We're a start-up doing aerial survey and small freight for farms, islands and mountain huts. Our first customers have no runway, so we need a fixed-wing drone that takes off and lands straight up, then flies on its wings like a normal aircraft. I want the first ones in customers' hands as soon as we can, then about 40 a year.

It should carry 25 kg and stay up for seven hours, at no more than 100 kg take-off mass with everything on board. Our payload trays already exist and bolt down with four M6 screws on a 150 mm square. Cruise should be about 110 km/h, with 140 km/h in hand for getting home against the wind. Allow three minutes of hover per flight in total, which covers take-off, landing and one second try. It has to take 3.8 g in gusts, with a factor of 1.5 on top before anything breaks, and a touchdown at 1.3 m/s on rough grass.

The landing spot may be a clearing only 6 m across. Between jobs the aircraft travels in a van with 3.3 m of load length, and two people with hand tools should have it ready within half an hour. It'll be flown through showers and left standing in the summer sun.

## Design

## What 100 kg asks of the air

- **Hover:** 981 N. Four rotors carry 245 N each.
- **Cruise:** at 110 km/h the dynamic pressure is 572 Pa. About 1.9 m² of exposed wing then works at a lift coefficient of 981 / (572 × 1.9) = 0.9.
- **Cruise power:** with drag at a tenth of the weight, 98 N × 30.6 m/s / 0.7 = 4.3 kW at the shaft.
- **Gust:** 981 N × 3.8 × 1.5 = 5.6 kN of ultimate lift.

## Lift straight up, then cruise for seven hours

| Choice | Taken | Alternative | Why it loses |
|---|---|---|---|
| Cruise energy | Petrol engine, 20 litres | Batteries | 7 h × 4.3 kW = 30 kWh; at the lift packs' 0.16 kWh/kg that is nearly 190 kg |
| Lift rotors | Four, 1,016 mm | Four, 700 mm | Hover current rises from 255 to 370 A; 80 % of 22 Ah lasts 2.9 min |
| Boom support | A wing at each end | One wing midway between the rotors | 400 N × 0.68 m = 272 N m in the boom, against 135 N m |
| Skins | Formed plastic sheet | Carbon sandwich | Saves 9 kg at most, with frames and floors in carbon too, but needs 20 lay-ups per aircraft, 800 a year, and slows the first units |

So there are two wings in tandem, tied by two booms at y ±1,064 mm. Each boom carries two lift motors, 1,358 mm apart. An engine behind the fuselage drives a 750 mm pusher. The aircraft stands on a bent strap under the nose and on the lower fin, which leaves the pusher 103 mm of ground clearance.

## Hover drives

With 25 kg of payload ahead of the rotors' middle, the front pair carries up to 54 %.

| Axis | Needs | Has |
|---|---|---|
| Lift rotor, hover | 13.9 N m average, 15.0 in front | 16.5 N m rated |
| Lift rotor, 400 N | 22.6 N m | 24 N m peak |
| Pusher, cruise | 4.3 kW at 7,000 rpm = 5.9 N m | 14 N m rated |
| Rudder, 140 km/h | 930 Pa × 0.026 m² × 0.084 m × 0.3 = 0.6 N m | 1.2 N m rated, 3 peak |

The elevators and ailerons have smaller moments and use the same servo. At 400 N a lift motor has only 6 % in hand on a calculated torque, which must be measured on a stand before release. Each motor sits on an 8 mm plate. Two keys, 41 mm from the axis, take its torque: 24 N m / 82 mm = 293 N each. Two long M6 bolts clamp the plate to a bridge tabbed into both boom spars.

Two 12-cell packs in series give 89 V and 22 Ah. They lie far forward, where they balance the engine.

## Wings that come off for the van

Each wing slides onto two 25 mm joiners, and M6 bolts draw slit clamps shut on them.

- **Rear main joiner:** a side carries about 1.48 kN at 1.08 m, so 1.6 kN m. By stiffness the main joiner takes 76 %, or 1.22 kN m. Divided by 1,534 mm³ that is 795 MPa. A carbon rod good for 1,200 MPa does it, left uncut by notches.
- **Front main joiner:** 0.82 kN m on a 25 × 3.5 tube (14,020 mm⁴) is 731 MPa. This needs 42CrMo4 hardened to about 1,190 MPa.
- **Wing spars:** telescoping carbon tubes, stepped down with the moment. On the rear wing, 650 mm out, 0.8 kN m on the 32 and 28 mm tubes gives 380 MPa, against about 600. Other steps may be worse and all have to be calculated, among them the front wing's 24 and 20 mm tubes from 578 mm out (1,049 mm³), and the rear wing's 20 mm tube, alone from 1,523 mm out (447 mm³).

The skins aren't counted on for wing bending. Plywood webs split them into panels about 50 mm wide, to keep 1.5 mm sheet from buckling, though the margin in the sun is small. It stays open until it's calculated with the stiffness of hot ASA; if it fails, the webs must stand closer or the sheet be thicker.

## What each family is made of

| Pieces | Material | Process | What it asks of the shape |
|---|---|---|---|
| Fuselage, wing, fin and boom skins, hatches | ASA | Thermoformed in hollow tools, trimmed | Halves that release; true outer face |
| Most frames, plain ribs, shear and hinge webs | Birch plywood, 2 to 8 mm | Laser cut | Flat, with tabs and slots |
| Nose, payload and avionics floors, spar webs, rear root ribs | 6061 | Laser cut | Flat; threads tapped afterwards |
| Front root ribs, boom spars | 7075 | Laser cut | Flat |
| Boom ribs | 7075 | Milled | Thick enough for bolt threads |
| Saddles, nose cap, motor frames, ledges | PA12 | Nylon powder printing | Free shapes, no tools at 40 a year |
| Control surfaces | Spruce | Routed | Plain wedges |
| Leg strap, 66 × 8 mm | 7075 | Bent | 48 mm inner radius |
| Tank | HDPE | Moulded hollow | Rounded corners |
| Heat sinks | 6063 | Extruded, drilled | Constant section |

Motors, controllers, propellers, engine, servos, batteries, carbon tubes, latches and connectors are bought.

## Power, fuel and leads

Hover takes 64 A per motor through 10 mm² leads, each behind a 150 A fuse. A contactor and a 500 A fuse stand before them. Blind-mating plugs at the wing roots and spring contacts in the booms' seats connect themselves during rigging. The arming and ignition switches are separate, so the engine starts with the lift rotors dead.

The tank has its own bay between two closed bulkheads. Valve, header tank and pump draw out on the fuel door's tray. The hose to the engine runs in a conduit past the avionics.

## Building and servicing it

1. Bond frames, longerons and spar webs; fit joiners, floors, systems and tank.
2. Close the two fuselage halves over them.
3. Fit fins and engine.
4. Close the wings over their spars and ribs, and the booms over their girders.
5. Push on the wings, bolt on the booms, then fit propellers, packs and hatch.

In the field the main hatch opens with two latches. Each motor controller comes out with its heat sink after two screws. The small rear hatch is bedded on silicone and must be bedded again whenever it has been off.

## Check against the brief

| Target | Verdict |
|---|---|
| 25 kg on four M6, 150 mm square | Bolt pattern met; the 2 mm floor under 25 kg at 5.7 g is to be tested |
| 100 kg with payload and seven hours' fuel | **Missed.** The dry budget is 60 kg, but these materials bring it to about 69 kg, plus 3.6 kg of cables. That leaves 27.4 kg for payload and fuel together: 25 kg with a short flight, or a full tank with 12 kg. Seven hours with 25 kg need a dry mass of 100 − 25 − 7 × 1.9 = 61.7 kg, which even carbon doesn't reach. The second lift motors that safety asks for (see the weak spots) add about 4 × 2.46 = 9.8 kg, if they, their rotors and controllers weigh what the present ones do. Would you take about 4 kg for seven hours, or allow at least 124 kg (82.4 dry, 25 of payload and 16.5 of fuel, which grows with the mass) and have rotors, packs, wings, tank and legs calculated anew? |
| Seven hours | To be tested: 4.3 kW × 0.45 kg/kWh = 1.9 kg/h, so 15 kg lasts 7.7 h |
| 110 and 140 km/h | To be tested |
| Three minutes of hover | Met by calculation for steady hover at 100 kg with one motor to a mount: 0.8 × 22 Ah / 255 A = 4.1 min; the second motors' current is to be calculated, and climb and gusts are to be tested. At 124 kg, 255 A × 1.24^1.5 = 352 A would leave 3.0 min, with nothing in hand, so the packs would have to grow |
| 3.8 g × 1.5 | To be tested: the joiners hold by calculation, but the spars' other steps are still to be calculated, and root ribs and bonds need a load test |
| Touchdown at 1.3 m/s | To be tested; the tail strut alone is estimated at 372 MPa at 1.5 m/s. The leg strap's stress, also with one foot down first, must be worked out before the test |
| 6 m clearing | To be tested: it fits, at 5.10 m span and 3.05 m length (the front wingtips reach ahead of the nose), but about 0.4 m to spare on each side asks for an accurate landing. A plain satellite fix can be a metre or more out, so both receivers take corrections by radio from a base station near the clearing. It comes with the aircraft, and the landing spot is measured from it |
| 3.3 m van | Met: the fuselage is 2.94 m with pitot tube and spinner |
| Half an hour, two people | To be tested: 16 bolts for wings and booms, and the base station to set up and the landing spot to measure from it |
| Showers and sun | To be tested |
| 40 a year | Suits these processes; not costed |

Weak spots:

- Even carbon throughout the airframe wouldn't cure the mass: with the second lift motors, 63.6 + 9.8 + 25 + 15 is still 113.4 kg.
- If skins, booms and joiners share no torsion, the front main joiner rises to an estimated 1,050 MPa, against 1,190. How much they do share is to be settled before the load test.
- Fully laden, the aircraft is nose-heavy. At 90 km/h it may need 14° of the elevators' 20°, so the autopilot keeps the lift rotors running below 100 km/h.
- The legs have no damper. The rebound on rough grass has to be worked out, and may call for one.
- Four rotors give no cover for a failed one in hover, and the aircraft could fall on someone. Each mount must carry two motors, each with its own rotor, controller and fuse, and each able to hold up that corner alone; their size, and the mass and current they add, have to be worked out.

The model that follows still has one motor to a mount. The second motors hold up release to customers, and your answer on the mass comes first, because it sizes the motors.

design.py (build123d, millimetres) builds the pieces and their assembly, and ends with product, the parts list, where each made piece names the folder of its shop programs. Its other words: bodies: what moves as one, the first standing still; joins: how the copies of a body hold; joints: a tree, each at 0 in the pose drawn; loops: pins that close a linkage; cables: drawn only; order: each copy with the way it comes from, and how far; show: about six seconds of the product at work; carries: the load of its use; yearly: how many are made in a year; spec: the ratings, loads, sizes and flows of such a product; drives: what moves each axis; tools: tool points with their payload; balances: it walks, flies, swims or balances. Part 1 of 6:

FILE: design.py
"""Hybrid VTOL drone. In the airframe x runs aft from the nose, y to starboard, z up from the floor."""

import math
from functools import cache
from typing import NamedTuple

from build123d import *


class Panel(NamedTuple):
    """A wing or fin: x along the chord, y along the span, z through the thickness."""
    at: Location
    rows: tuple  # station, leading edge, trailing edge, % of the chord above and below it
    rounds: tuple  # share of the chord over which the upper and the lower side are curved
    beads: tuple = (0.3, 0.3)  # what their walls gain in the leading edge


class Control(NamedTuple):
    """A hinged surface in a panel's trailing edge."""
    panel: Panel
    ends: tuple  # stations
    chords: tuple  # behind the hinge, at those ends
    horn: float  # station
    reach: float  # from the hinge forward to the servo's shaft
    hollow: float = 0  # of its trailing edge
    blunt: float = 0  # what that edge gains in thickness


class Wing(NamedTuple):
    """What lies inside a wing."""
    panel: Panel
    joiners: tuple  # (x, z) in the airframe
    joiner_walls: tuple  # of the main and the aft one; none on a carbon rod
    sleeve: tuple  # from y to y
    lock: float  # y of the wing bolts
    plug: tuple  # x, z in the airframe
    web: float  # y of the fuselage's spar web
    spar: tuple  # x and z at station 0, and their drift for each mm of span
    tubes: tuple  # stations at which root, mid and tip spar begin
    lengths: tuple  # of root and mid spar, which lie one inside the other
    doublers: tuple  # first station and length of each tube over the root spar, from the inside out
    ribs: tuple  # stations
    boom_rib: float  # thickness
    bolts: tuple  # x of the boom's bolts
    grips: tuple  # of the end block under their heads
    feet: tuple  # of the saddle, down to the boom rib
    bush: tuple  # diameter and wall of the tubes that bear their preload
    contacts: tuple  # x and z of the boom's seat, and the way from the wing to the boom


AIRFRAME = Rot(0, 0, 90)
BOND = 0.1  # adhesive line between cut faces
TAB_PLAY = 0.3  # each side of a thick plate's tab in its slot, for the scatter of the stock; epoxy paste fills it
SKIN_BOND = 0.16
RIM = 0.09  # half the adhesive line between two skins
SEAM = 1  # gap round hatches and covers
SPILL = 8  # skins are formed so far past their rims
TAPE, HULL_TAPE = (25, 0.3), 30  # glass tape behind the seams: width, thickness; its width in the fuselage

LENGTH = 2566
HULL_WALL = 1.85
HULL = [  # x, half width, belly, back
    (0, 0, 471, 471), (25, 44, 424, 514), (80, 82, 390, 553), (170, 121, 371, 603), (300, 159, 364, 653),
    (500, 194, 362, 693), (750, 210, 361, 712), (1000, 211, 361, 710), (1300, 198, 361, 690),
    (1600, 176, 361, 660), (1900, 149, 361, 631), (2200, 122, 365, 610), (LENGTH, 90, 378, 588)]
HULL_WAIST = 0.355  # height of the widest line, as a share of the depth
HULL_FULL = (2.1, 3.4)  # fullness above and below it
DRAFT = math.tan(math.radians(2))  # of the belly and the booms' crests
NOSE_END = 130
NOSE_WALL = 2
SILL = 545
HATCH = (NOSE_END, 1065, SILL, 40)  # front, rear, sill, corner
BAY_HATCH = (1565, 1800, 582, 24)
BELLY_PANEL = (1370, 1522, 130)  # front, rear, half width
FILLER_X = 1478
HOOD, HOOD_X = (64, 71, 10), 1402  # the blister ahead of the filler: length, width, height
HOOD_LAND = 1.6  # its rim and the lip of its mouth end so thick
HOOD_TUNNEL, VENT, VENT_Y = (32, 5), 8, 10  # it draws air from the tank bay: width, height; diameter and y of the holes under it
AERIALS = ((1638, 7, 200), (1858, 4, 100))  # x, diameter, length
AERIAL_Y = 16
PITOT_Z = 519
LATCH_X, LATCH_Z, LATCH_SCREWS = 962, 512, 22
KEEPER_Z = 560
LATCH_PIVOT, BAIL_PIVOT, BAIL_WIRE = (14, 0, 6.5), (8, 0, 5), 2.4  # from the latch's screws; x runs toward the keeper
HOOK = (-7, 0, 4.5)  # middle of the bail in the keeper's hook, from the keeper's screws
BAY_SCREWS = [(x, BAY_HATCH[2] + 10) for x in (BAY_HATCH[0] + 50, BAY_HATCH[1] - 50)]
BELLY_SCREWS = [(x, 114) for x in (1422, 1510)]  # x, y
BELLY_WALL, LEDGE = 1.5, 8  # the panel; the ledges that take its screws and the bay hatch's
LAP = (10, 2)  # of the ledge under the bay hatch's seam, which is bedded on silicone: width each way, thickness
BELLY_PORT, BELLY_PORT_D = (1460, 85), 22  # altimeter to starboard, the tank bay's lower vent to port
DRAINS, DRAIN_Y, DRAIN_D = (246, 446, 710, 1054, 1147, 1337, 1536, 1935), 20, 8
SWITCH_X, SWITCH_Z, SWITCH_PITCH, SWITCH_WELL = 100, 396, 36, 26  # sunk under the nose, ahead of the rotors
RUDDER_LEAD = (2358, -7)

# Wings and fins
SKIN = 1.5
NOSE_BEAD = 3  # height up to which the wall thickens in the leading edge
TRAIL = 0.6  # half the trailing edge
ROOT_GAP, FIN_BOND = 1, 0.25  # to the fuselage, to which only the lower fin is bonded
STRAKE = 2205  # x of the seam between the upper fin and its strake
FRONT_PANEL = Panel(Pos(0, 0, 475) * Rot(-2.6, 0, 0) * Rot(0, 5, 0), (
    (100, 156, 960, 12, 2.4), (195, 183, 835, 13, 2.9), (250, 191, 680, 13.5, 3.6), (320, 192, 548, 13.5, 4.5), (400, 182, 455, 12, 5.2),
    (470, 167, 402, 10.4, 5.5), (540, 150, 375, 9.5, 5.5), (700, 110, 325, 9.5, 5.5), (1020, 30, 225, 9.5, 5.5), (1340, -50, 125, 9.5, 5.5),
    (1580, -110, 50, 9.5, 5.5), (1665, -130, 25, 9.5, 5.5), (1720, -117, 12, 9, 5), (1758, -68, 5, 6.5, 4), (1776, -18, 4, 1, 1)), (0.8, 0.28))
REAR_PANEL = Panel(Pos(2000, 0, 465) * Rot(1.5, 0, 0) * Rot(0, 3, 0), (
    (80, -385, 380, 11, 4.6), (165, -282, 356, 12, 5), (240, -200, 336, 12.5, 5.2), (320, -138, 314, 12, 5.4), (420, -96, 289, 11.2, 5.5),
    (550, -62, 260, 10.2, 5.5), (720, -39, 234, 9.6, 5.5), (900, -29, 224, 9.5, 5.5), (1100, -17, 224, 9.5, 5.5), (1600, 13, 224, 9.5, 5.5),
    (2100, 43, 224, 9.5, 5.5), (2360, 59, 224, 9.5, 5.5), (2440, 76, 231, 9.5, 5.5), (2500, 112, 240, 8.5, 5), (2535, 168, 247, 6, 4), (2550, 228, 251, 1, 1)), (0.8, 0.28), (0.4, 0.3))
UPPER_FIN = Panel(Rot(90, 0, 0), (
    (570, 1790, 2555, 3.6, 3.6), (610, 1830, 2555, 3.2, 3.2), (645, 2010, 2558, 3.4, 3.4), (680, 2175, 2563, 4, 4), (720, 2275, 2573, 4.4, 4.4),
    (765, 2335, 2589, 4.5, 4.5), (820, 2392, 2617, 4.5, 4.5), (870, 2458, 2650, 4.5, 4.5), (900, 2525, 2673, 4, 4), (915, 2590, 2685, 3, 3), (922, 2655, 2690, 1, 1)), (0.6, 0.6))
LOWER_FIN = Panel(Rot(-90, 0, 0), (
    (-400, 1830, 2550, 5, 5), (-360, 1895, 2557.5, 5, 5), (-320, 2015, 2565, 5, 5), (-280, 2100, 2572.5, 5, 5), (-200, 2225, 2587.5, 5, 5),
    (-120, 2322, 2602.5, 5, 5), (-40, 2395, 2617.5, 5, 5), (16, 2436, 2628, 5, 5)), (0.42, 0.42))
SOLE = 4  # of the fin's shoe
FIN_PINS = (2340, 2395)  # x
FIN_PIN = (12, 2, 530, 742)  # diameter, wall, from z to z
STRUT = (20, 3.9, (2470, 15), 29, 510)  # diameter, wall, (x, z) of its foot, rake, length from there
STRUT_SLEEVE = (25, 2.4, 325)  # over it, up to the upper yoke: diameter, wall, length
STRUT_FOOT = (12, 90, 20)  # the rod at its foot: diameter, length, free length
STRUT_TAPER = (14, 55)  # where the fin is thin: diameter at the strut's lower end, length
FIN_RIBS = {UPPER_FIN: (650, 735), LOWER_FIN: (-350, -190)}  # stations
SHOE = 24  # height

BOOM_Y = 1064
FRONT_SEAT = (235, 462)  # the boom sits on its saddle ahead of this x, at this z
REAR_SEAT = (1975, 474)
SADDLE_POCKETS = ((61, 40, 24, 18), (107, 18, 32, 23), (155, 16, 36, 28), (205, 46, 36, 40))  # they lighten the front saddle under the boom: x, length, width, depth
RIB_LUG = (14, 14, 6.5)  # on the front boom rib's thin tail, for the aft bolt's thread: length, width, radius at its root
LUG_ROOM = (34, 18, 3.5)  # round it in skin and saddle: length, width, corner
PRESSURE_PLATE = (22, 3)  # it clamps an end block and its bush
REAR_PLAY = 1.2  # each way, of the rear bolts in their bushes: the front bolts alone locate a boom
FRONT = Wing(FRONT_PANEL, ((305, 450), (410, 438)), (3.5, 2.5), (188, 318), 245, (358, 452), 100, (322, 4.4, -0.236, -0.0003), (188, 188, 990), (780, 1060), ((208, 370),),
             (575, 995, 1270, 1520), 33, (90, 172), (10.5, 19), (28, 35.5), (10, 1.7), (131, FRONT_SEAT[1] - SKIN_BOND, 1))
REAR = Wing(REAR_PANEL, ((2000, 487), (2148, 477)), (None, 2.5), (153, 428), 228, (2082, 490), 65, (28, 8, 0.0265, -0.0018), (753, 1050, 1726), (770, 880),
            ((550, 600), (153, 700), (280, 370)), (750, 1155, 1754, 2335), 20, (2085, 2130), (10.5, 10.5), (7.5, 7.5), (14, 2.5), (2014, REAR_SEAT[1] + SKIN_BOND, -1))
WINGS = (FRONT, REAR)
SHEAR_WEBS = {  # from station to station; x at both, unless it is bonded along the spar. The skins' panels between them are some 50 wide
    FRONT: ((330, 572), (578, 680), (750, 940), (1080, 1212), (1273, 1517),
            (345, 572, 375, 275), (578, 675, 254, 229), (795, 930, 195, 162), (1095, 1267, 125, 79), (1273, 1517, 78, 16)),
    REAR: ((590, 747), (753, 1030), (1077, 1152), (1158, 1730), (1757, 1928), (1934, 2332),
           (430, 747, 104, 116), (753, 1050, 92, 96), (1077, 1152, 97, 98), (1158, 1457, 98, 100), (1543, 1751, 102, 104), (1757, 1942, 104, 106), (2028, 2332, 118, 123),
           (430, 747, 170, 166), (753, 1050, 142, 146))}
JOINER_D, LEAD_IN = 25, 1
JOINER_BORES, DRILL_POINT = {FRONT: (22, 60), REAR: (22, 100)}, 140  # in both ends of a joiner, where its bending runs out: diameter, depth
COTTER, ROD_COTTER = 14, 16  # a wing bolt stands so far ahead of its joiner's axis: in a tube's notch, or clear of the rod
NOTCH = (8, 14.5)  # for that bolt, on the neutral axis of joiner and sleeve: diameter, distance from their axis
KEY, KEY_SCREWS = (12, 30, 3), [(-18, z) for z in (-10, 10)]  # width, height, thickness; from the joiner's axis
SLEEVE = (28, 1.4)
SLIT, COLLAR = (2, 70), 5  # in lock block and sleeve: width, length in the sleeve; length of the stop on a joiner
SPARS = ((24, 1.9), (20, 1.9), (16, 1))  # root, mid and tip tube, of a telescoping series in carbon
DOUBLERS, TIP_SPAR = ((28, 1.9), (32, 1.9), (36, 1.9)), 640  # the next sizes of that series; length
LOCK = (8, 12, 22, 18)  # width ahead of the bolt, thickness, height above and below the sleeve's axis
KEY_HOLE = 16  # in the skins, over and under each wing bolt
PLUG_D, PLUG_BACK, PLUG_SCREWS, PLUG_FLANGE, SOCKET, SOCKET_BACK = 26, 22, 37, 3, 74, 16
SOCKET_HOLE = 50  # under a wing's root: the socket and its screws come out through it
CONTACTS = (24, 24, 22, 14)  # length, width; height on the wing's and on the boom's side
CABLE_WINDOW = (32, 28)  # in the skin under a saddle
CABLE_NOTCH, NOTCH_LINER = (24, 30, 6.5, 6), (0.5, 5, 3)  # in the front boom rib: width, height, corner, floor; its liner's thickness, height and fold
ROOT_RIB, RIB, RIB_RIM, SLEEVE_END = 3, 4, 4, 7.5
ROOT_WINDOWS = {FRONT: ((37, 40), 150, 28, -4), REAR: ((26, 30), 76, 18, -10)}  # over the tubes in an inner root rib: from the main joiner, length, height, slope
SHEAR_WEB, WEB_PITCH = 2, 34  # thickness; pitch of its windows

# Control surfaces and their servos
ELEVATOR = Control(FRONT_PANEL, (580, 990), (56, 48), 745, 50)
INNER_AILERON = Control(REAR_PANEL, (1160, 1752), (62, 53), 1515, 50)
OUTER_AILERON = Control(REAR_PANEL, (1756, 2330), (53, 44), 2000, 49)
RUDDER = Control(LOWER_FIN, (-342, -32), (114, 54), -299, 80, 9, 1)
WING_CONTROLS = (ELEVATOR, INNER_AILERON, OUTER_AILERON)
END_GAP, RUDDER_GAP = 3, 4
HINGE_D, HINGE_TAIL, FORK_TAIL, HINGE_NOTCH = 3.2, 17, 19, 6.4
WEB = 8  # it grips the whole end of each hinge's fork
HORN = (3, 18, 4.5, 19)  # thickness, tang's length and depth, drop of its hole
SERVO = (35.5, 15, 32)  # case; a 15 mm wing servo
SERVO_SHAFT, SERVO_EARS, SERVO_EAR_Y, SERVO_ARM = 9.5, (-29.5, 13), -12, 20  # shaft from the case's end; ear holes; their face; arm
ROD_END = (12, 6, 7.94, 21)  # M3: eye, width of the ball, ball, shank
TRAY = (68, 66, -8, -15)  # length, width, middle from the servo's shaft
TRAY_WALL, TRAY_SCREWS, RING = SKIN + SKIN_BOND, (58, 56), 3
RING_LEDGE, RING_LUG = 3, 10  # the ring laps the tray so far along its sides, and at its screws

# Booms and lift drives
BOOM_WALL = 1.6
BOOM = [  # x, half width, underside, top
    (15, 0, 450, 450), (30, 14, 433, 468), (90, 21, 419, 485), (210, 24, 408, 497), (300, 24, 396, 503), (400, 24, 367, 508), (484, 24, 348, 512),
    (560, 24, 361, 515), (660, 24, 388, 518), (800, 24, 416, 521), (1000, 24, 433, 522), (1240, 24, 435, 520), (1480, 24, 424, 514), (1680, 24, 404, 508),
    (1765, 24, 392, 505), (1842, 24, 382, 503), (1920, 24, 393, 501), (2010, 23, 426, 498), (2110, 21, 449, 493), (2185, 14, 463, 487), (2210, 0, 476, 476)]
BOOM_FULL = 3
BOOM_SPAR = (1.6, 14.6, 80, 2140)  # one of two plates: thickness, y of its inner face, from x to x
SPAR_CHORD, SPAR_POST = 9, 12  # what its windows leave
SPAR_WINDOWS = ((272, 440, 2), (528, 1798, 12), (1886, 1964, 1))  # from x to x, count
BETWEEN_SPARS = 2 * (BOOM_SPAR[1] - BOND)
END_BLOCKS = {FRONT: (72, 262), REAR: (1990, 2150)}  # from x to x
BLOCK_DEPTH, GROOVE = 30, (6.6, 12.5)  # of an end block; y at which its grooves begin, and their depth
BLOCK_POCKETS = {FRONT: (225, 66, 22, 15), REAR: (2049, 38, 22, 24)}  # in an end block's back: x, length, width, depth
NOSE_HOLE = (55, 467, 6)  # x, z, diameter
MOTORS = ((484, 358), (1842, 390))  # x of the axis, z of the motor's base
STUB_R, STUB_HEIGHT = 63, 76
MOTOR_D, MOTOR_H, MOTOR_PCD, ROTOR_PCD = 148, 62, 60, 36
STATOR = (13, 38)  # below the base, height of its stack
HOLD_PITCH, HOLD_LENGTH, BOOM_HOLE = 36, 70, 12
HOLD_TOP = HOLD_LENGTH + 0.5  # the long bolts' heads, over the motor's base
HOLD_BUSH = (12, 2.7)  # diameter, wall; it bears a long bolt's preload
BRIDGE, BRIDGE_TAB, BRIDGE_CHAMFER = (56, 6), 14, 0.4  # length, thickness
BRIDGE_Z, CUP_TOP = HOLD_TOP - BRIDGE[1], 34  # over the motor's base
MOTOR_PLATE, PLATE_BORE, PLATE_WINDOW = (118, 8), 20, (22, 40, 9, 41)  # length, width, corner, from the axis
PLATE_HOLES = (12, 45)  # between the windows: diameter, from the axis
CUP_RELIEF = (52, 0.5)  # width, depth: the cup clears the creases where the beam runs into the bell
LEAD_HOLE = (105, 18)  # in the keel, for a motor's leads: from its axis toward the boom's middle, diameter
SINKS = ((709, 414, 12), (1617, 427, -6))  # x, z and slope of the controllers' seats, in the rotors' wash
SINK, SINK_SCREWS = (180, 38, 3), 156  # length, width, base; pitch
FIN, FIN_PITCH, FIN_COUNT = (1.2, 14), 4.3, 4  # thickness, height; on each side of the screws
SINK_GAP, SINK_BOSS, SINK_RAIL = 0.5, 10, 12  # keeps the warm sink off skin and spars; heights of its frame's inserts and rails
ROTOR_D, ROTOR_HUB, CLAMP = 1016, 14, 3

# Seam tapes: from x to x, along the back (1) or the keel (-1); in the wings from station to station
HULL_TAPES = {"Keel tape": ((140, 2560), -1), "Back tape": ((1070, 1450), 1), "Tail tape": ((1815, 2560), 1)}
BOOM_TAPES = {"Boom crest tape": ((265, 1970), 1), "Boom front tape": ((240, 400), -1), "Boom middle tape": ((820, 1510), -1), "Boom rear tape": ((1920, 2040), -1)}
WING_TAPES = {FRONT: (215, 1660), REAR: (180, 2420)}

# Legs
LEG = (318, 66, 8)  # front edge, width, thickness
LEG_TOP, LEG_FLAT, LEG_TRACK, LEG_BEND = 360, 80, 345, 48
LEG_EDGE = 0.5  # chamfer on all its cut edges
LEG_BOLTS = [(LEG[0] + LEG[1] / 2 + x, y) for x in (-19, 19) for y in (-28, 28)]
LEG_BEAM, LEG_PLATE, LEG_TAB = (3, 372, 422), 8, 18  # thickness, from z to z; the plate that the bolts go into, and its tabs
LEG_BUSH = (10, 1.7)  # diameter, wall

FRAME, FRAME_RIM = 6, 28
BULKHEAD, TANK_BAY = 4, ("hatch", "tank")  # the closed frames that shut the fuel system off
RELIEF = 1  # of the frames at crown and keel, where the drawn skin stays thickest; adhesive paste fills it
FRAMES = {"nose": NOSE_END + FRAME / 2, "front spar": 258, "battery": 458, "payload": 722, "hatch": HATCH[1], "tank": 1551, "rear spar": 1953, "tail": 2197}  # x
SPAR_BAYS = {FRONT: ("front spar", "battery", 505), REAR: ("rear spar", "tail", 515)}  # the frames that carry a wing; z of its webs' top
SPAR_WEB, TAB, TAB_ZS = 4, 20, (430, 485)
SPAR_WEB_WINDOWS = {FRONT: ((358, 485, 166, 24), (328, 424, 106, 14)), REAR: ((2075, 438, 210, 40), (2036, 487, 30, 36))}  # x, z, length, height
FRAME_HOLES = {"battery": ((140, 432, 44), (141, 490, 44)),  # they lighten the broad flanks: y, z, diameter
               "rear spar": ((103, 425, 38), (103, 476, 38), (86, 528, 38), (46, 582, 28))}
DECK_WAYS = (63, 424, 20)  # two holes in the battery frame for the leads to the power deck: y, z, diameter
NOSE_WINDOW = 120
NOSE_SCREWS = [(y, z) for side in (-1, 1) for y, z in ((side * 94, 455), (side * 39, 560))]
FIREWALL = 4
LONGERON, LONGERON_Y, LONGERON_Z = 12, 50, 400
TAIL_LONGERON_Y, TAIL_LONGERON_Z = 40, 545
TAIL_DECK = 6
KEEL_PLATE, KEEL_CHEEK = (2, 48), (86, 376, 480)  # thickness, height at the firewall; round the strut: length, from z to z
KEEL_WINDOWS, KEEL_CHORD = ((96, 176), (186, 266), (276, 350)), 13  # from the tail frame; what they leave above them
YOKE, YOKE_TABS, YOKES = (42, 6), (10, 24), (430, 502)  # width, thickness; width, pitch; their undersides along the strut
SOCKET_WALL = 3
BETWEEN_KEELS = 2 * (LONGERON_Y - LONGERON / 2 - KEEL_PLATE[0] - 2 * BOND)
FLOOR_Z = LONGERON_Z + LONGERON / 2 + BOND
FLOOR, TRAY_FLOOR, DECK = 4, 2, 2  # plywood floors, aluminium floors, power deck
DECK_Z, DECK_ENDS, DECK_WIDTH = FLOOR_Z + DECK, (496, 690), 216  # behind the lift packs
DUCT = (80, 16, 383)  # the cable way along the keel: width, height, z
LANES = {  # of the leads in it: y, height over its middle, diameter
    **{f"lift {k}": (6 * k - 9, -3, 5.5) for k in range(4)}, "rear port": (-33, 0, 4), "generator": (-27, 0, 5), "autopilot": (-21, 0, 4), "rudder": (-15, 0, 3),
    "throttle": (21, 0, 3), "engine": (27, 0, 4), "rear starboard": (33, 0, 4), "receiver": (-10, 5, 3), "altimeter": (10, 5, 3)}
TAIL_WAY, OVER_STRUT = 452, ((2180, 2240), 478)  # z of the leads in the tail; from x to x they rise to this z
ENGINE_WAY, GROMMET = (56, 12, 399), 2  # the same through the firewall, and the wall of its grommet
RAIL, RAIL_WIDTH, RAIL_Z, SEAL, SQUEEZE = 4, 22, 543, 4, 1
LATCH_PAD = 6
SILL_RAIL, SILL_END = 3, 1210  # thickness; it runs on so far into the closed hull
SILL_TAPE, SILL_PLIES, SILL_FOLD = (HATCH[1] + 5, SILL_END), 2, 2  # the glass angles over and under that end: from x to x, plies, radius of the fold
SEAL_END, ARCH_SEAL, LIP = HATCH[1] - HATCH[3] - 10, 10, (12, 2)  # x to which the sills' seals run; width of the arches' seals; width and wall of the lips under them
ARCH_SQUEEZE = 1.3  # of the rear arch's seal
LEDGE_PAD = 21  # height over the sill at which a ledge's pad on the skin ends square
COLLAR_RIM = 4  # of the collar in the hatch's front edge, under the skin's surface
BOWS, BOW_RIM = (330, 880), 18  # the hatch's stiffeners
TONGUE = (30, 4, 563)  # width, thickness, z
PACK = (237, 92, 130, 390, 49)  # length, width, height, x, y: as far forward as the hatch allows, to balance the engine
PACK_Z, PACK_END, PACK_TONGUE = 468.5, 10.4, 100  # their floor, over the front joiners: its top, what it adds at each end, its tongue's width
PACK_BEARER = 20  # depth of the frames' bars under that floor
PACK_PLAY, PACK_PAD = (3, 0.3), (50, 12, 4)  # to their stops, at the ends and at the side; width, height, thickness
STRAP, STRAP_PITCH, BUCKLES = (25, 1.5), (96, 140), (55, 85)  # width, thickness; pitch and buckles' y on packs and tank
TANK = (360, 328, 190, 38, 1255)  # length, width, height, corner, x
SPOUT, SPOUT_ENDS, SPOUT_Z = (68, 64, 8), (1380, 1541), 174  # from its top aft to the filler: width, height, corner; x; its middle over the tank's bottom
TANK_BEAD = (36, 4, 16, 35)  # it stiffens top and bottom: width, height, corner, x from the tank's middle
TANK_PLAY, TANK_PAD, LINER = 4, (100, 60, 10), (20, 5)  # to its cradles; width, height, thickness; width, thickness
TANK_Z = FLOOR_Z + FLOOR + TANK_PLAY
TANK_WALL, NECK_D, NECK_TOP, NECK_BORE = 3, 42, 678, 30
FILLER_HOLE, FILLER_SEAL = 48, (54, 2, 0.6)  # the seal's flange, its thickness, and its squeeze on the neck
CRADLES, CRADLE_TOP = (TANK[4] - 95, TANK[4] + 95), 465  # x, z
TANK_OUTLET, OUTLET_D, BARB = (TANK[4], 0), 16, (22, 14)  # x, y on the tank's top; reach and height of its barb
CLUNK, CLUNK_X = (14, 24), 1384  # diameter, length; where it lies: its hose lets it follow the fuel to both ends of the tank
HOSE_Z, PUMP_LEAD = TANK_Z + TANK[2] + BARB[1], (79, 4)  # y, diameter
CONDUIT, CONDUIT_AT, CONDUIT_ENDS = (10, 1), (65, 401), (FRAMES["tank"] - 8, LENGTH + 4)  # it leads the fuel hose past the avionics: diameter, wall; y, z; x
DOORWAY, DOOR_Z = (180, 70, 18), 629  # over the tank, in the front bulkhead: width, height, corner
DOOR, DOOR_SEAL, DOOR_SCREW = (17, 2.5), (6, 3), 11.5  # lap, wall; width, thickness; from the doorway's edge
FUEL_TRAY, FUEL_TRAY_Z, FUEL_BOSS = (132, 128), 617, (8, 8)  # length, width; its top; diameter, depth
TEE_NUT = (13, 1, 5.5)  # flange, its thickness, barrel
PAYLOAD_PITCH = 150
LEG_BLOCK_TOP = LONGERON_Z - LONGERON / 2 - BOND
BETWEEN_BEAMS = 2 * (LONGERON_Y - LONGERON / 2 - LEG_BEAM[0] - 2 * BOND)
BOARD, BOARD_X, BOARD_Y, STANDOFF = (90, 160, 1.6), 196, 15, 75  # over the backup pack
BOARD_HOLES = [(x * (BOARD[0] / 2 - 5), y) for x in (-1, 1) for y in (-60, 74)]
BOARD_PORTS = {"battery": (-8, -55), "generator": (-8, 55),
               **{name: (-37, 16 * k - 40) for k, name in enumerate(("master", "ignition", "arming", "contactor", "pitot", "packs"))},
               **{name: (24, 13 * k - 45.5) for k, name in enumerate(("front port", "rear port", "autopilot", "rudder", "throttle", "engine", "rear starboard", "front starboard"))}}

# Bought units on two ears: length, width, height; x, y and turn on their floor
EAR = (12, 3)  # length, thickness
ESC = (96, 24, 48)
BACKUP_PACK = (140, 72, 66), (BOARD_X, 0, 90)
CONTACTOR = (56, 56, 50), (535, 0, 90)
FUSE = (96, 28, 24), (615, 88, 0)
FUSE_BLOCK = (92, 28, 26), (627, 38, 0)
BUS_BAR = (92, 20, 26), (627, -36, 0)
REGULATOR = (84, 60, 32), (615, -78, 0)
GENERATOR_WAY, DECK_HOLE = (675, -66), 12  # its lead's hole in the deck
AVIONICS_X, AVIONICS_END = 1690, 1765  # under the bay hatch
RADIO = (84, 52, 22), (AVIONICS_X, -84, 0)
AUTOPILOT = (94, 46, 32), (AVIONICS_X, -27, 0)
ENGINE_UNIT = (90, 60, 26), (AVIONICS_X, 36, 0)
PUMP = (100, 32, 34), (1133, -42, 0)
HEADER = (90, 42, 42), (1133, 2, 0)
VALVE = (40, 24, 30), (1158, 44, 0)
GNSS, SHELF, SHELF_SPOTS = (52, 18), (60, 30), ((-140, 570), (0, 622))  # diameter, height; width of their shelves and of their tabs; y, z on the tank bay's bulkheads
POWER_UNITS, AVIONICS, FUEL_UNITS = (CONTACTOR, FUSE, FUSE_BLOCK, BUS_BAR, REGULATOR), (RADIO, AUTOPILOT, ENGINE_UNIT), (VALVE, HEADER, PUMP)
PACK_SOCKET, PACK_POLES = (24, 6, 16, 14), (-24, 24)  # diameter and height of its flange and of its shroud; y on a pack
PACK_PLUG = (24, 28, 18, 58, 16)  # diameter, height; diameter, reach and height of its barrel
FUSE_STUDS, CONTACTOR_STUDS, BAR_STUDS = (-34, 34), (-14, 14), (-36, -18, 0, 18, 36)
STUD = 12  # height of a terminal
FUEL_BARBS, FUEL_BARB = (-7, 7), (12, 20)  # y on a unit's aft end; length, height
MAIN_LEAD = 12  # 50 mm2
SUPPLY = ((5.5, "red"), (5.5, "black"))  # the two leads to each motor controller

# Engine, from the firewall
THRUST_Z = 478
MOUNT_PITCH, ISOLATOR, SPACER, LUG = 116, 20, 18, 6
BUFFER_D, BUFFER_PLATE, BUFFER_STUD, BUFFER_THREAD = 25, 22, 10, 8
CLINCH = {4: (7.9, 2, 5.4), 6: (11, 4, 8.7)}  # self-clinching nuts: diameter, height, hole
SPACER_SIZE = (16, 6.4, 0.5)  # diameter, bore, chamfer
MOUNTS = [(y * MOUNT_PITCH / 2, z * MOUNT_PITCH / 2) for y in (-1, 1) for z in (-1, 1)]
CRANKCASE, GENERATOR = (92, 180), (132, 4, 34)  # diameter, end; diameter, from, to
CYLINDER = (120, 94, 140)  # x, across the fins, y of the head
SILENCER = (75, 55, 187, 82, -118)  # diameter, from, to, y, z
INTAKE, THROTTLE, THROTTLE_SCREWS = -50, (28, 36), 50  # z of the flange; bore, length
PUSHER_X, PUSHER_D, PUSHER_HUB, PUSHER_PCD = 237, 750, 30, 34
SPINNER = (70, 89)

LOW = (Align.CENTER, Align.CENTER, Align.MIN)
HIGH = (Align.CENTER, Align.CENTER, Align.MAX)


# ---------------------------------------------------------------- Lines of the airframe

def through(rows, at):
    """The values at a station, on a smooth curve through the rows that never overshoots them."""
    k = max(0, min(len(rows) - 2, sum(row[0] <= at for row in rows) - 1))
    step = rows[k + 1][0] - rows[k][0]
    t, values = (at - rows[k][0]) / step, []
    for i in range(1, len(rows[0])):
        spans = [(rows[j + 1][0] - rows[j][0], rows[j + 1][i] - rows[j][i]) for j in (max(k - 1, 0), k, min(k + 1, len(rows) - 2))]
        p, q = (3 * (g + h) / ((2 * h + g) * g / a + (h + 2 * g) * h / b) if a * b > 0 else 0 for (g, a), (h, b) in zip(spans, spans[1:]))
        values.append((1 + 2 * t) * (1 - t) ** 2 * rows[k][i] + t * t * (3 - 2 * t) * rows[k + 1][i] + step * t * (1 - t) * ((1 - t) * p - t * q))
    return values


def spaced(a, b, count):
    return [a + (b - a) * k / count for k in range(count + 1)]


def crossing(function, a, b, halvings=26):
    """Where the function passes through zero between a and b."""
    sign = function(b) > 0
    for _ in range(halvings):
        a, b = (a, (a + b) / 2) if (function((a + b) / 2) > 0) == sign else ((a + b) / 2, b)
    return (a + b) / 2


def on(location, *point):
    return tuple((location * Pos(*point)).position)


def facing(point, way, across=None):
    """The place at a point whose z axis looks that way."""
    return Location(Plane(tuple(point), x_dir=across, z_dir=tuple(way)))


def opposite(place):
    """The same place on the port side, for a piece that is symmetric in its y, or mirrored."""
    plane = Plane(place)
    origin, x, z = ((v.X, -v.Y, v.Z) for v in (plane.origin, plane.x_dir, plane.z_dir))
    return facing(origin, z, x)


def both(*places):
    """Those places to starboard, then to port."""
    return [*places, *map(opposite, places)]


def other_hand(piece, about=Plane.XZ):
    with BuildPart() as twin:
        add(piece)
        mirror(about=about, mode=Mode.REPLACE)
    return twin.part


def block(xs, ys, zs):
    return Solid.make_box(xs[1] - xs[0], ys[1] - ys[0], zs[1] - zs[0], Plane((xs[0], ys[0], zs[0])))


def rod(start, way, diameter, length):
    return Solid.make_cylinder(diameter / 2, length, Plane(tuple(start), z_dir=tuple(way)))


def spline(points, closed=False):
    points = [Vector(p) for p in points]
    tangents = [(points[1] - points[-1]) / 2] * 2 if closed else None
    return Edge.make_spline(points + points[:closed], tangents, parameters=list(range(len(points) + closed)), scale=False)


def capped(points, *corners):
    """A section: a curve through the points, closed by straight lines over the corners."""
    ends = [points[-1], *corners, points[0]]
    return Face(Wire([spline(points), *(Edge.make_line(a, b) for a, b in zip(ends, ends[1:]))]))


def moved(point, station, u, depth):
    """A section's point, moved to its left by depth as measured square to the surface."""
    at, drop, n, m = station, 0, 0, 0
    for _ in range(3 if depth else 0):
        (a, b), (c, d), (e, f), (g, h) = point(at, u - 1e-4), point(at, u + 1e-4), point(at - 0.1, u), point(at + 0.1, u)
        n, m = ((b - d) / math.hypot(c - a, d - b), (c - a) / math.hypot(c - a, d - b))
        slope = ((g - e) * n + (h - f) * m) / 0.2
        drop = depth / math.hypot(1, slope)
        at = station + slope * drop
    a, b = point(at, u)
    return a + n * drop, b + m * drop


def oval(half, low, waist, high, full, drafts, turn):
    """A point (y, z) of a fuselage or boom section; turn counts from the port side, through the belly."""
    c, s = -math.cos(turn * math.tau), -math.sin(turn * math.tau)
    power = full[s < 0]
    r = (abs(c) ** power + abs(s) ** power) ** (-1 / power)
    y = half * r * c
    return y, waist + r * s * ((high - waist if s > 0 else waist - low) - drafts[s < 0] * abs(y))


@cache
def hull_section(x):
    half, low, high = through([(math.sqrt(row[0]), *row[1:]) for row in HULL], math.sqrt(x))
    return half, low, low + HULL_WAIST * (high - low), high, HULL_FULL, (0, DRAFT)


@cache
def boom_section(x):
    opened = lambda at: math.acos(1 - 2 * (at - BOOM[0][0]) / (BOOM[-1][0] - BOOM[0][0]))
    half, low, high = through([(opened(row[0]), *row[1:]) for row in BOOM], opened(x))
    return half, low, (low + high) / 2, high, (BOOM_FULL, BOOM_FULL), (DRAFT, DRAFT)


def girth(section, x, depth, turns):
    return [(x, *moved(lambda at, turn: oval(*section(at), turn), x, turn, depth)) for turn in turns]


def whole_body(section, places, depth=0.0):
    """A length of the fuselage or a boom, depth under its surface."""
    sections = [Face(Wire([spline(girth(section, x, depth, spaced(0.25, 1.25, 48)[:-1]), True)])) for x in places]
    with BuildPart() as body:
        loft(sections)
    return body.part


def half_body(section, places, depth):
    """The same for the starboard half, which spills over the middle plane."""
    sections = []
    for x in places:
        points, spill, flare = girth(section, x, depth, spaced(0.25, 0.75, 24)), SPILL + depth, SPILL * DRAFT * (not depth)
        sections.append(capped(points, (x, -spill, points[-1][2] + flare), (x, -spill, points[0][2] - flare)))
    with BuildPart() as body:
        loft(sections)
    return body.part


def hull_length(front, rear, depth=0.0):
    return whole_body(hull_section, [t * t for t in spaced(math.sqrt(front), math.sqrt(rear), 4 + round((rear - front) / 70))], depth)


def hatch_body(hatch, depth=0.0):
    """The length of the fuselage that a hatch is cut from."""
    return hull_length(hatch[0] - 20 - round(depth), hatch[1] + (100 if hatch is HATCH else 20) + round(depth), depth)


def hull_gap(point):
    """About how far a point of the airframe lies outside the fuselage."""
    def level(x, y, z):
        half, low, waist, high, full, _ = hull_section(x)
        power = full[z < waist]
        return (abs(y / half) ** power + abs((z - waist) / (high - waist if z > waist else waist - low - DRAFT * abs(y))) ** power) ** (1 / power) - 1
    x, y, z = point
    here = level(x, y, z)
    return here / math.hypot(level(x + 0.1, y, z) - here, level(x, y + 0.1, z) - here, level(x, y, z + 0.1) - here) / 10


def hull_side(x, z, depth=0.0):
    """y of the fuselage's side, depth under its surface."""
    return crossing(lambda y: hull_gap((x, y, z)) + depth, 1, 300)


def hull_height(x, y, way, depth=0.0):
    """z of its back (way 1) or belly (way -1)."""
    return crossing(lambda z: hull_gap((x, y, z)) + depth, hull_section(x)[2] + 20 * way, 480 + 300 * way)


def on_hull(x, z):
    """The place on the starboard side whose z looks out and whose x runs up the side."""
    point = Vector(x, hull_side(x, z, -RIM), z)
    up, aft = (Vector(x + a, hull_side(x + a, z + b), z + b) - Vector(x - a, hull_side(x - a, z - b), z - b) for a, b in ((0, 1), (1, 0)))
    return facing(point, up.cross(aft), up)


def belly_screws():
    """Their places on the starboard skin."""
    return [on_hull(x, hull_height(x, y, -1)) for x, y in BELLY_SCREWS]


def stub(depth):
    """The bell that fairs a motor into its boom, standing on the motor's base."""
    with BuildPart() as bell:
        with BuildSketch(Plane.XZ):
            with BuildLine():
                EllipticalCenterArc((0, -8), STUB_R - depth, STUB_HEIGHT + 8 - depth, start_angle=0, arc_size=90)
                Polyline((0, STUB_HEIGHT - depth), (0, -32 + depth), (STUB_R - depth, -20 + depth), (STUB_R - depth, -8))
            make_face()
        revolve(axis=Axis.Z)
    return bell.part


@cache
def panel_row(rows, station):
    return through(rows, station)


def chord(panel, station):
    return panel_row(panel.rows, station)


def camber(share, rounded):
    """The aerofoil's side: an elliptic nose that runs out into a straight line to the trailing edge."""
    return (1 - share) * math.sqrt(1 - max(0, 1 - share / rounded) ** 2)


@cache
def crest(rounded):
    return max(camber(share, rounded) for share in spaced(0, 1, 200))


def foil(panel, face, station, t):
    """A point (x, height) on the upper (face 1) or lower (face -1) side; t runs from 0 at the nose to 1."""
    lead, trail, *percent = chord(panel, station)
    rounded = panel.rounds[face < 0]
    height = (trail - lead) * percent[face < 0] / 100 * camber(t * t, rounded) / crest(rounded) + TRAIL * t * t
    return lead + (trail - lead) * t * t, math.copysign(1, t) * height


def foil_z(panel, face, x, station, depth=0.0):
    """z of that side of a panel, or of the surface that lies depth under it."""
    def height(a, b):
        lead, trail = chord(panel, b)[:2]
        return foil(panel, face, b, math.sqrt(max((a - lead) / (trail - lead), 0)))[1]
    a, b, drop = x, station, 0
    for _ in range(5 if depth else 0):
        p, q = (height(a + 0.1, b) - height(a - 0.1, b)) / 0.2, (height(a, b + 0.1) - height(a, b - 0.1)) / 0.2
        drop = depth / math.hypot(1, p, q)
        a, b = x - p * drop, station - q * drop
    return face * (height(a, b) - drop)


def panel_body(panel, face, depth=0.0, places=None):
    """What lies under one side of a panel, depth inside it; it spills over the chord plane."""
    bead = lambda station, t: panel.beads[face < 0] * max(0, 1 - foil(panel, face, station, t)[1] / NOSE_BEAD) * (depth > 0 and t < 0.5)
    point = lambda station, t: moved(lambda s, u: foil(panel, face, s, u), station, t, -depth - bead(station, t))
    if not places:
        marks = [(k, row[0]) for k, row in enumerate(panel.rows)]
        first, last = marks[0][1] + depth, marks[-1][1] - depth
        if depth and point(last, 0.5)[1] < 0.6:
            last = crossing(lambda station: point(station, 0.5)[1] - 0.6, marks[-4][1], last)
        places = [through(marks, at)[0] for (k, a), (_, b) in zip(marks, marks[1:]) for at in spaced(k, k + 1, max(3, round((b - a) / 45)))[1:]]
        places = [first, *(s for s in places if first + 3 < s < last - 1.5), last]
    sections = []
    for station in places:
        ends = [crossing(lambda t: point(station, t)[1], end, 0.5) for end in (0, 1)] if depth else (0, 1)
        points = [(x, station, face * height) for x, height in (point(station, t) for t in spaced(*ends, 22))]
        spill, flare = -face * (SPILL + depth), SPILL / 2 * (not depth)
        sections.append(capped(points, (points[-1][0] + flare, station, spill), (points[0][0] - flare, station, spill)))
    with BuildPart() as body:
        loft(sections)
    return body.part


def pierce(panel, face, x, y):
    """Where the upright through (x, y) of the airframe meets that side of a wing, in the wing's coordinates."""
    local = lambda z: on(panel.at.inverse(), x, y, z)
    return local(crossing(lambda z: local(z)[2] - foil_z(panel, face, *local(z)[:2]), 350, 600))

class Layout(NamedTuple):
    """A control surface on its bed, the flat underside: y along the hinge from the horn, x aft."""
    bed: Location
    ends: tuple  # y at the hinge
    radii: tuple  # of the nose there
    wedge: float  # radians
    tails: tuple  # (x, y) of the trailing corners

    def radius(self, y):
        return self.radii[0] + (self.radii[1] - self.radii[0]) * (y - self.ends[0]) / (self.ends[1] - self.ends[0])

    def axis(self, y):
        """The place on the hinge line whose x halves the wedge."""
        taper = math.atan(self.radius(1) - self.radius(0))
        return Pos(0, y, self.radius(y)) * Rot(math.degrees(taper), 0, 0) * Rot(0, math.degrees(self.wedge / 2), 0)

    def hinges(self):
        return self.ends[0] + 25, sum(self.ends) / 2, self.ends[1] - 35


def hinge_x(control, station):
    a, b = (chord(control.panel, end)[1] - length for end, length in zip(control.ends, control.chords))
    return a + (b - a) * (station - control.ends[0]) / (control.ends[1] - control.ends[0])


@cache
def layout(control):
    panel = control.panel
    spot = lambda face, x, station: Vector(x, station, foil_z(panel, face, x, station))
    origin, outer = (spot(-1, hinge_x(control, s), s) for s in (control.horn, control.ends[1]))
    normal = (origin - spot(-1, origin.X - control.reach, control.horn)).cross(outer - origin)
    bed = facing(origin, normal, (outer - origin).cross(normal))
    local = lambda face, x, station: on(bed.inverse(), *spot(face, x, station))
    crown, tail = local(1, origin.X, control.horn), local(1, chord(panel, control.horn)[1], control.horn)
    wedge = math.atan((crown[2] - tail[2] - control.blunt) / (tail[0] - crown[0]))
    crowns = [local(1, hinge_x(control, s), s) for s in control.ends]
    radii = tuple((z + x * math.tan(wedge)) / (1 + 1 / math.cos(wedge)) for x, _, z in crowns)
    ends = tuple(local(-1, hinge_x(control, s), s)[1] for s in control.ends)
    return Layout(bed, ends, radii, wedge, tuple(local(-1, chord(panel, s)[1], s)[:2] for s in control.ends))


def controls_of(panel):
    return [control for control in (*WING_CONTROLS, RUDDER) if control.panel is panel]


def wing_of(panel):
    return next((wing for wing in WINGS if wing.panel is panel), None)


def on_spar(wing, station):
    """The place on a wing's spar whose z looks along it, outboard."""
    x, z, sweep, rise = wing.spar
    return facing((x + sweep * station, station, z + rise * station), (sweep, 1, rise), (1, -sweep, 0))


def cotter(wing, k):
    return COTTER if wing.joiner_walls[k] else ROD_COTTER


def notched(wing):
    """(x, z) of the joiners that are metal tubes."""
    return [spot for spot, wall in zip(wing.joiners, wing.joiner_walls) if wall]


def spot_face(wing):
    """Diameter of the seat for a saddle's bush on the boom rib."""
    return wing.bush[0] + 2


def lug_turn():
    """The front boom rib stands square to the swept spar."""
    return Rot(0, 0, -math.degrees(math.atan(FRONT.spar[2])))


def sink_place(wing):
    """The middle of a heat sink's upper face, in the boom at that wing's motor."""
    x, z, slope = SINKS[wing is REAR]
    return Pos(x, 0, z) * Rot(0, -slope, 0)


def strut_x(z):
    return STRUT[2][0] - (z - STRUT[2][1]) * math.tan(math.radians(STRUT[3]))


def on_strut(run):
    """The place so far up the lower fin's strut."""
    return Pos(STRUT[2][0], 0, STRUT[2][1]) * Rot(0, -STRUT[3], 0) * Pos(0, 0, run)


# ---------------------------------------------------------------- Skins

def root_line(panel, face):
    """The (x, y) line along which a skin is trimmed to the fuselage."""
    def gap(station, t):
        x, outer = foil(panel, face, station, t)
        inner = max(0, face * foil_z(panel, face, x, station, SKIN)) if t > 0.05 else 0
        return min(hull_gap(on(panel.at, x, station, face * height)) for height in (outer, inner))
    marks = [(crossing(lambda station: gap(station, t) - (FIN_BOND if panel is LOWER_FIN else ROOT_GAP), panel.rows[0][0], panel.rows[4][0]), t) for t in spaced(0.03, 1, 14)]
    return [(foil(panel, face, station, t)[0], station) for station, t in marks]


def skin_cuts(panel, face):
    """What the router takes out of a skin: the root, the bay of the control surfaces, and the windows."""
    line, wing, controls = root_line(panel, face), wing_of(panel), controls_of(panel)
    (x0, y0), (x1, y1), back = line[0], line[-1], panel.rows[0][0] - 30
    with BuildSketch() as root:
        with BuildLine():
            Spline(*line)
            Polyline((x1, y1), (x1 + 200, y1), (x1 + 200, back), (x0 - 200, back), (x0 - 200, y0), (x0, y0))
        make_face()
    cuts = {"root": root.sketch}
    if panel is UPPER_FIN:
        with BuildSketch() as strake:
            with Locations((STRAKE + SEAM / 2 - 250, panel.rows[2][0])):
                Rectangle(500, 200)
        cuts["strake"] = strake.sketch
    if panel is LOWER_FIN:
        with BuildSketch() as sole:
            with Locations((sum(chord(panel, 0)[:2]) / 2, 25 - SOLE - BOND)):
                Rectangle(300, 50)
        cuts["sole"] = sole.sketch
    if controls:
        gap = END_GAP if wing else RUDDER_GAP
        (xa, ya), (xb, yb) = ((hinge_x(c, s) - (0.65 * layout(c).radii[k] + 0.7) / Plane(layout(c).bed).x_dir.X, s)
                              for c, k, s in ((controls[0], 0, controls[0].ends[0] - gap), (controls[-1], 1, controls[-1].ends[1] + gap)))
        with BuildSketch() as bay:
            Polygon((xa, ya), (xa + 160, ya), (xb + 160, yb), (xb, yb), align=None)
            fillet(bay.vertices(), 2.2)
        cuts["hinge bay"] = bay.sketch
    windows = []
    for control in controls * (face < 0):
        bed = layout(control).bed
        way = Plane(bed).x_dir
        middle = on(bed, TRAY[2] - control.reach, TRAY[3], TRAY_WALL / 2)
        windows.append((Location(middle[:2], math.degrees(math.atan2(way.Y, way.X))), TRAY[0] + 1, TRAY[1] + 1, 5.5))
    if wing:
        windows += [(Location(pierce(panel, face, x - COTTER, wing.lock)[:2]), KEY_HOLE, KEY_HOLE, 0) for x, _ in wing.joiners]
        if face == wing.contacts[2]:
            windows.append((Location(pierce(panel, face, wing.contacts[0], BOOM_Y)[:2]), *CABLE_WINDOW, 4))
            windows += [(Location(pierce(panel, face, x, BOOM_Y)[:2]), spot_face(wing), spot_face(wing), 0) for x in wing.bolts]
            if wing is FRONT:
                windows[-1] = (windows[-1][0] * lug_turn(), *LUG_ROOM)
    if windows:
        with BuildSketch() as openings:
            for place, length, width, corner in windows:
                with Locations(place):
                    RectangleRounded(length, width, corner) if corner else Circle(length / 2)
        cuts["windows"] = openings.sketch
    return cuts


@cache
def skin_blank(panel, face):
    """One skin as it leaves its tool."""
    outer, inner = panel_body(panel, face), panel_body(panel, face, SKIN)
    with BuildPart() as blank:
        add(outer)
        split(bisect_by=Plane.XY.offset(face * RIM), keep=Keep.TOP if face > 0 else Keep.BOTTOM)
        add(inner, mode=Mode.SUBTRACT)
    return blank.part


@cache
def skin(panel, face):
    blank, cuts = skin_blank(panel, face), skin_cuts(panel, face)
    with BuildPart() as piece:
        add(blank)
        for cut in cuts.values():
            extrude(cut, amount=120, both=True, mode=Mode.SUBTRACT)
    return piece.part


def hull_cavity(depth=0.0):
    return half_body(hull_section, [t * t for t in spaced(math.sqrt(NOSE_END - 30 - depth), math.sqrt(LENGTH + 30 + depth), 30)], depth)


@cache
def hull_blank():
    outer, inner = hull_cavity(), hull_cavity(HULL_WALL)
    with BuildPart() as blank:
        add(outer)
        add(inner, mode=Mode.SUBTRACT)
        add(block((NOSE_END + RIM, LENGTH), (RIM, 300), (300, 800)), mode=Mode.INTERSECT)
    return blank.part


def hull_cuts():
    """The two hatchways as (x, z), seen from the side."""
    with BuildSketch() as cuts:
        for front, rear, sill, corner in (HATCH, BAY_HATCH):
            front -= 100 * (front == NOSE_END)
            with Locations(((front + rear) / 2, sill + 150)):
                RectangleRounded(rear - front, 300, corner)
    return cuts.sketch


def hull_holes(side):
    """The holes that are drilled in a fuselage half: (point on the skin, way in, diameter)."""
    holes = []
    for wing in WINGS:
        holes += [((x, side * hull_side(x, z), z), (0, -side, 0), d) for (x, z), d in ((wing.joiners[0], JOINER_D + 1), (wing.joiners[1], JOINER_D + 1), (wing.plug, SOCKET_HOLE))]
    foot = both(on_hull(LATCH_X, LATCH_Z))[side < 0]
    holes += [(on(foot, 0, way * LATCH_SCREWS / 2, 0), tuple(-Plane(foot).z_dir), 3.2) for way in (-1, 1)]
    holes += [(tuple(place.position), tuple(-Plane(place).z_dir), 3.2) for place in both(*belly_screws()) if place.position.Y * side > 0]
    below = [(*spot, LEG_BUSH[0] + 0.5) for spot in LEG_BOLTS] + [(BELLY_PORT[0], side * BELLY_PORT[1], BELLY_PORT_D + 1)] + [(x, AERIAL_Y, 6.6) for x, _, _ in AERIALS]
    below += [(*RUDDER_LEAD, 8), *((x, side * DRAIN_Y, DRAIN_D) for x in DRAINS)]
    holes += [((x, y, hull_height(x, y, -1)), (0, 0, 1), d) for x, y, d in below if y * side > 0]
    holes += [((x, 0, hull_height(x, 0, 1)), (0, 0, -1), d) for x, d in ((FILLER_X, FILLER_HOLE), *((x, FIN_PIN[0] + 1) for x in FIN_PINS))]
    holes += [((HOOD_X, side * VENT_Y, hull_height(HOOD_X, VENT_Y, 1)), (0, 0, -1), VENT)]
    z, rake = crossing(lambda z: hull_gap((strut_x(z), 0, z)), 330, 420), math.radians(STRUT[3])
    return holes + [((strut_x(z), 0, z), (-math.sin(rake), 0, math.cos(rake)), STRUT_SLEEVE[0] + 1)]


def bores(holes):
    """Those holes as solids that pass through a skin."""
    return [rod(Vector(point) - Vector(way) * d * 0.7, way, d, 1.4 * d + 4).rotate(Axis(point, way), 90) for point, way, d in holes]


def fuselage_half(side):
    blank, cuts, holes = hull_blank() if side > 0 else other_hand(hull_blank()), hull_cuts(), bores(hull_holes(side))
    with BuildPart() as half:
        add(blank)
        extrude(Plane.XZ * cuts, amount=300, both=True, mode=Mode.SUBTRACT)
        add(holes, mode=Mode.SUBTRACT)
    return half.part


def make_fuselage_starboard():
    return fuselage_half(1)


def make_fuselage_port():
    return fuselage_half(-1)


def hatch_blank(hatch):
    front, rear, sill, _ = hatch
    outer, inner = hatch_body(hatch), hatch_body(hatch, HULL_WALL)
    with BuildPart() as blank:
        add(outer)
        add(inner, mode=Mode.SUBTRACT)
        add(block((front + SEAM, rear - SEAM), (-300, 300), (sill + SEAM, 800)), mode=Mode.INTERSECT)
    return blank.part


def hatch_cuts(hatch):
    """A hatch's rounded corners, seen from above."""
    front, rear, sill, corner = hatch
    with BuildSketch() as cuts:
        for end, way in ((rear, 1), (front, -1))[:1 + (front > NOSE_END)]:
            arc = [(end - way * (corner - (corner - SEAM) * math.sin(a)), sill + corner - (corner - SEAM) * math.cos(a)) for a in spaced(0.25, 1.45, 4)]
            line = [(x, hull_side(x, z, HULL_WALL)) for x, z in arc]
            (xa, ya), (xb, yb) = line[0], line[-1]
            with BuildLine():
                Spline(*line)
                Polyline((xb, yb), (xb + way * 30, yb - 30), (xb + way * 30, ya + 30), (xa - way * 30, ya + 30), (xa, ya))
            make_face()
        mirror(about=Plane.XZ)
    return cuts.sketch


def hatch_holes(hatch):
    if hatch is HATCH:
        places = both(*(on_hull(LATCH_X, KEEPER_Z) * Pos(0, way * LATCH_SCREWS / 2, 0) for way in (-1, 1)))
    else:
        places = both(*(on_hull(x, z) for x, z in BAY_SCREWS))
    return [(tuple(place.position), tuple(-Plane(place).z_dir), 3.2) for place in places]


def hatch_cover(hatch):
    blank, cuts, holes = hatch_blank(hatch), hatch_cuts(hatch), bores(hatch_holes(hatch))
    with BuildPart() as cover:
        add(blank)
        extrude(cuts, amount=800, dir=(0, 0, 1), mode=Mode.SUBTRACT)
        add(holes, mode=Mode.SUBTRACT)
    return cover.part


def make_hatch():
    return hatch_cover(HATCH)


def make_bay_hatch():
    return hatch_cover(BAY_HATCH)


def boom_cavity(depth=0.0):
    """The starboard half of a boom with its two bells."""
    first, last = BOOM[0][0] + 0.5 + 2 * depth, BOOM[-1][0] - 0.5 - 1.5 * depth
    beam = half_body(boom_section, [first + (last - first) * (1 - math.cos(t)) / 2 for t in spaced(0.03, math.pi - 0.03, 60)], depth)
    bell = stub(depth)
    with BuildPart() as body:
        add(beam)
        with Locations(*(Pos(x, 0, z) * Rot(0, 0, -90) for x, z in MOTORS)):
            add(bell)
    return body.part


@cache
def boom_blank():
    outer, inner = boom_cavity(), boom_cavity(BOOM_WALL)
    with BuildPart() as blank:
        add(outer)
        add(inner, mode=Mode.SUBTRACT)
        split(bisect_by=Plane.XZ.offset(-RIM), keep=Keep.BOTTOM)
    return blank.part


def boom_cuts():
    """The seats for both wings and both motors, and the bays of the heat sinks, as (x, z), seen from the side."""
    with BuildSketch() as wings:
        with Locations((FRONT_SEAT[0] - 150, FRONT_SEAT[1] - 60), (REAR_SEAT[0] + 150, REAR_SEAT[1] + 60)):
            RectangleRounded(300, 120, 8)
    with BuildSketch() as motors:
        with Locations(*((x, z + SKIN_BOND - 30) for x, z in MOTORS)):
            Rectangle(380, 60)
    with BuildSketch() as sinks:
        with Locations(*(Location((x, z), slope) * Pos(0, SINK_GAP - 20) for x, z, slope in SINKS)):
            RectangleRounded(SINK[0] + 10, 40, 5.5)
    return {"motor seats": motors.sketch, "wing seats": wings.sketch, "sink bays": sinks.sketch}


def boom_holes(side=1):
    """Key holes for the bolts that hold the boom and its motors, the ways in for the motors' leads, and the vent in the nose."""
    above = [(x, BOOM_HOLE) for x in (*FRONT.bolts, *(x + way * HOLD_PITCH / 2 for x, _ in MOTORS for way in (-1, 1)))]
    below = [(x, BOOM_HOLE) for x in REAR.bolts] + [(x + way * LEAD_HOLE[0], LEAD_HOLE[1]) for (x, _), way in zip(MOTORS, (1, -1))]
    x, z, d = NOSE_HOLE
    flank = oval(*boom_section(x), crossing(lambda turn: oval(*boom_section(x), turn)[1] - z, 0.5, 0.75))[0]
    return [*(((x, 0, boom_section(x)[3]), (0, 0, -1), d) for x, d in above), *(((x, 0, boom_section(x)[1]), (0, 0, 1), d) for x, d in below),
            ((x, side * (flank - BOOM_WALL), z), (0, -side, 0), d)]


@cache
def make_boom_right_half():
    blank, cuts, holes = boom_blank(), boom_cuts(), bores(boom_holes())
    with BuildPart() as half:
        add(blank)
        for cut in cuts.values():
            extrude(Plane.XZ * cut, amount=100, both=True, mode=Mode.SUBTRACT)
        add(holes, mode=Mode.SUBTRACT)
    return half.part


@cache
def make_boom_left_half():
    return other_hand(make_boom_right_half())


@cache
def surface_outline(control):
    """A control surface from above, with the notches for its hinges."""
    shape = layout(control)
    noses = [(-15, y - 15 * (b - y) / a) for y, (a, b) in zip(shape.ends, shape.tails)]
    middle = (Vector(shape.tails[0]) + Vector(shape.tails[1])) / 2 - Vector(control.hollow, 0)
    with BuildSketch() as outline:
        with BuildLine():
            Polyline(shape.tails[1], noses[1], noses[0], shape.tails[0])
            ThreePointArc(shape.tails[0], middle, shape.tails[1]) if control.hollow else Line(*shape.tails)
        make_face()
        with Locations(*((-11.5, y) for y in shape.hinges())):
            RectangleRounded(30, HINGE_NOTCH, 2.2, mode=Mode.SUBTRACT)
    return outline.sketch


@cache
def control_surface(control):
    shape, outline, sections = layout(control), surface_outline(control), []
    for y in (shape.ends[0] - 30, shape.ends[1] + 30):
        r = shape.radius(y)
        crown, tip = (r * math.sin(shape.wedge), y, r + r * math.cos(shape.wedge)), (r / math.tan(shape.wedge / 2), y, 0)
        sections.append(Face(Wire([Edge.make_three_point_arc((0, y, 0), (-r, y, r), crown), Edge.make_line(crown, tip), Edge.make_line(tip, (0, y, 0))])))
    sockets = [rod(shape.axis(y).position, Plane(shape.axis(y)).x_dir, HINGE_D + BOND, HINGE_TAIL + 1) for y in shape.hinges()]
    with BuildPart() as surface:
        loft(sections, ruled=True)
        extrude(outline, amount=40, both=True, mode=Mode.INTERSECT)
        with BuildSketch():  # the horn's slot
            with Locations((HORN[1] / 2, 0)):
                SlotOverall(HORN[1] + HORN[0] + 2 * BOND, HORN[0] + 2 * BOND)
        extrude(amount=HORN[2], both=True, mode=Mode.SUBTRACT)
        add(sockets, mode=Mode.SUBTRACT)
    return surface.part


def make_front_upper_skin_starboard():
    return skin(FRONT_PANEL, 1)


def make_front_upper_skin_port():
    return other_hand(skin(FRONT_PANEL, 1))


def make_front_lower_skin_starboard():
    return skin(FRONT_PANEL, -1)


def make_front_lower_skin_port():
    return other_hand(skin(FRONT_PANEL, -1))


def make_rear_upper_skin_starboard():
    return skin(REAR_PANEL, 1)


def make_rear_upper_skin_port():
    return other_hand(skin(REAR_PANEL, 1))


def make_rear_lower_skin_starboard():
    return skin(REAR_PANEL, -1)


def make_rear_lower_skin_port():
    return other_hand(skin(REAR_PANEL, -1))


def make_upper_fin_port():
    return skin(UPPER_FIN, 1)


def make_upper_fin_starboard():
    return skin(UPPER_FIN, -1)


def make_dorsal_strake():
    """The fairing ahead of the upper fin, bonded on the nose of its root rib."""
    outer, inner, root = panel_body(UPPER_FIN, 1), panel_body(UPPER_FIN, 1, SKIN), skin_cuts(UPPER_FIN, 1)["root"]
    with BuildPart() as strake:
        add(outer)
        add(inner, mode=Mode.SUBTRACT)
        add(block((0, STRAKE - SEAM / 2), (0, 1000), (0, 100)), mode=Mode.INTERSECT)
        extrude(root, amount=120, both=True, mode=Mode.SUBTRACT)
        mirror(about=Plane.XY)
    return strake.part


def make_lower_fin_starboard():
    return skin(LOWER_FIN, 1)


def make_lower_fin_port():
    return skin(LOWER_FIN, -1)


def make_elevator_starboard():
    return control_surface(ELEVATOR)


def make_elevator_port():
    return other_hand(control_surface(ELEVATOR))


def make_inner_aileron_starboard():
    return control_surface(INNER_AILERON)


def make_inner_aileron_port():
    return other_hand(control_surface(INNER_AILERON))


def make_outer_aileron_starboard():
    return control_surface(OUTER_AILERON)


def make_outer_aileron_port():
    return other_hand(control_surface(OUTER_AILERON))


def make_rudder():
    return control_surface(RUDDER)


# ---------------------------------------------------------------- Seam tapes
# Each is laid on one skin and cured as a lip, which locates the other skin and is bonded to it over half its width.

def band(outer, inner):
    return Face(Wire([spline(outer), Edge.make_line(outer[-1], inner[-1]), spline(inner), Edge.make_line(inner[0], outer[0])]))


def seam_tape(section, wall, width, span, way, holes=()):
    """Along the back (way 1) or the keel (way -1) of the fuselage or a boom."""
    middle, sections = 0.5 + way / 4, []
    for x in spaced(*span, 4 + round((span[1] - span[0]) / 45)):
        edge = crossing(lambda turn: girth(section, x, wall + SKIN_BOND, [turn])[0][1] - width / 2, middle, 0.5)
        sections.append(band(*(girth(section, x, wall + SKIN_BOND + depth, spaced(edge, 2 * middle - edge, 8)) for depth in (0, TAPE[1]))))
    drills = bores([(point, along, d + 2 * BOND) for point, along, d in holes if span[0] < point[0] < span[1] and abs(point[1]) < (width + d) / 2 and along[2] * way < 0])
    with BuildPart() as tape:
        loft(sections)
        for drill in drills:
            add(drill, mode=Mode.SUBTRACT)
    return tape.part


def hull_tape(span, way):
    return seam_tape(hull_section, HULL_WALL, HULL_TAPE, span, way, dict.fromkeys(hull_holes(1) + hull_holes(-1)))


def boom_tape(span, way):
    return seam_tape(boom_section, BOOM_WALL, TAPE[0] - 1, span, way, boom_holes())
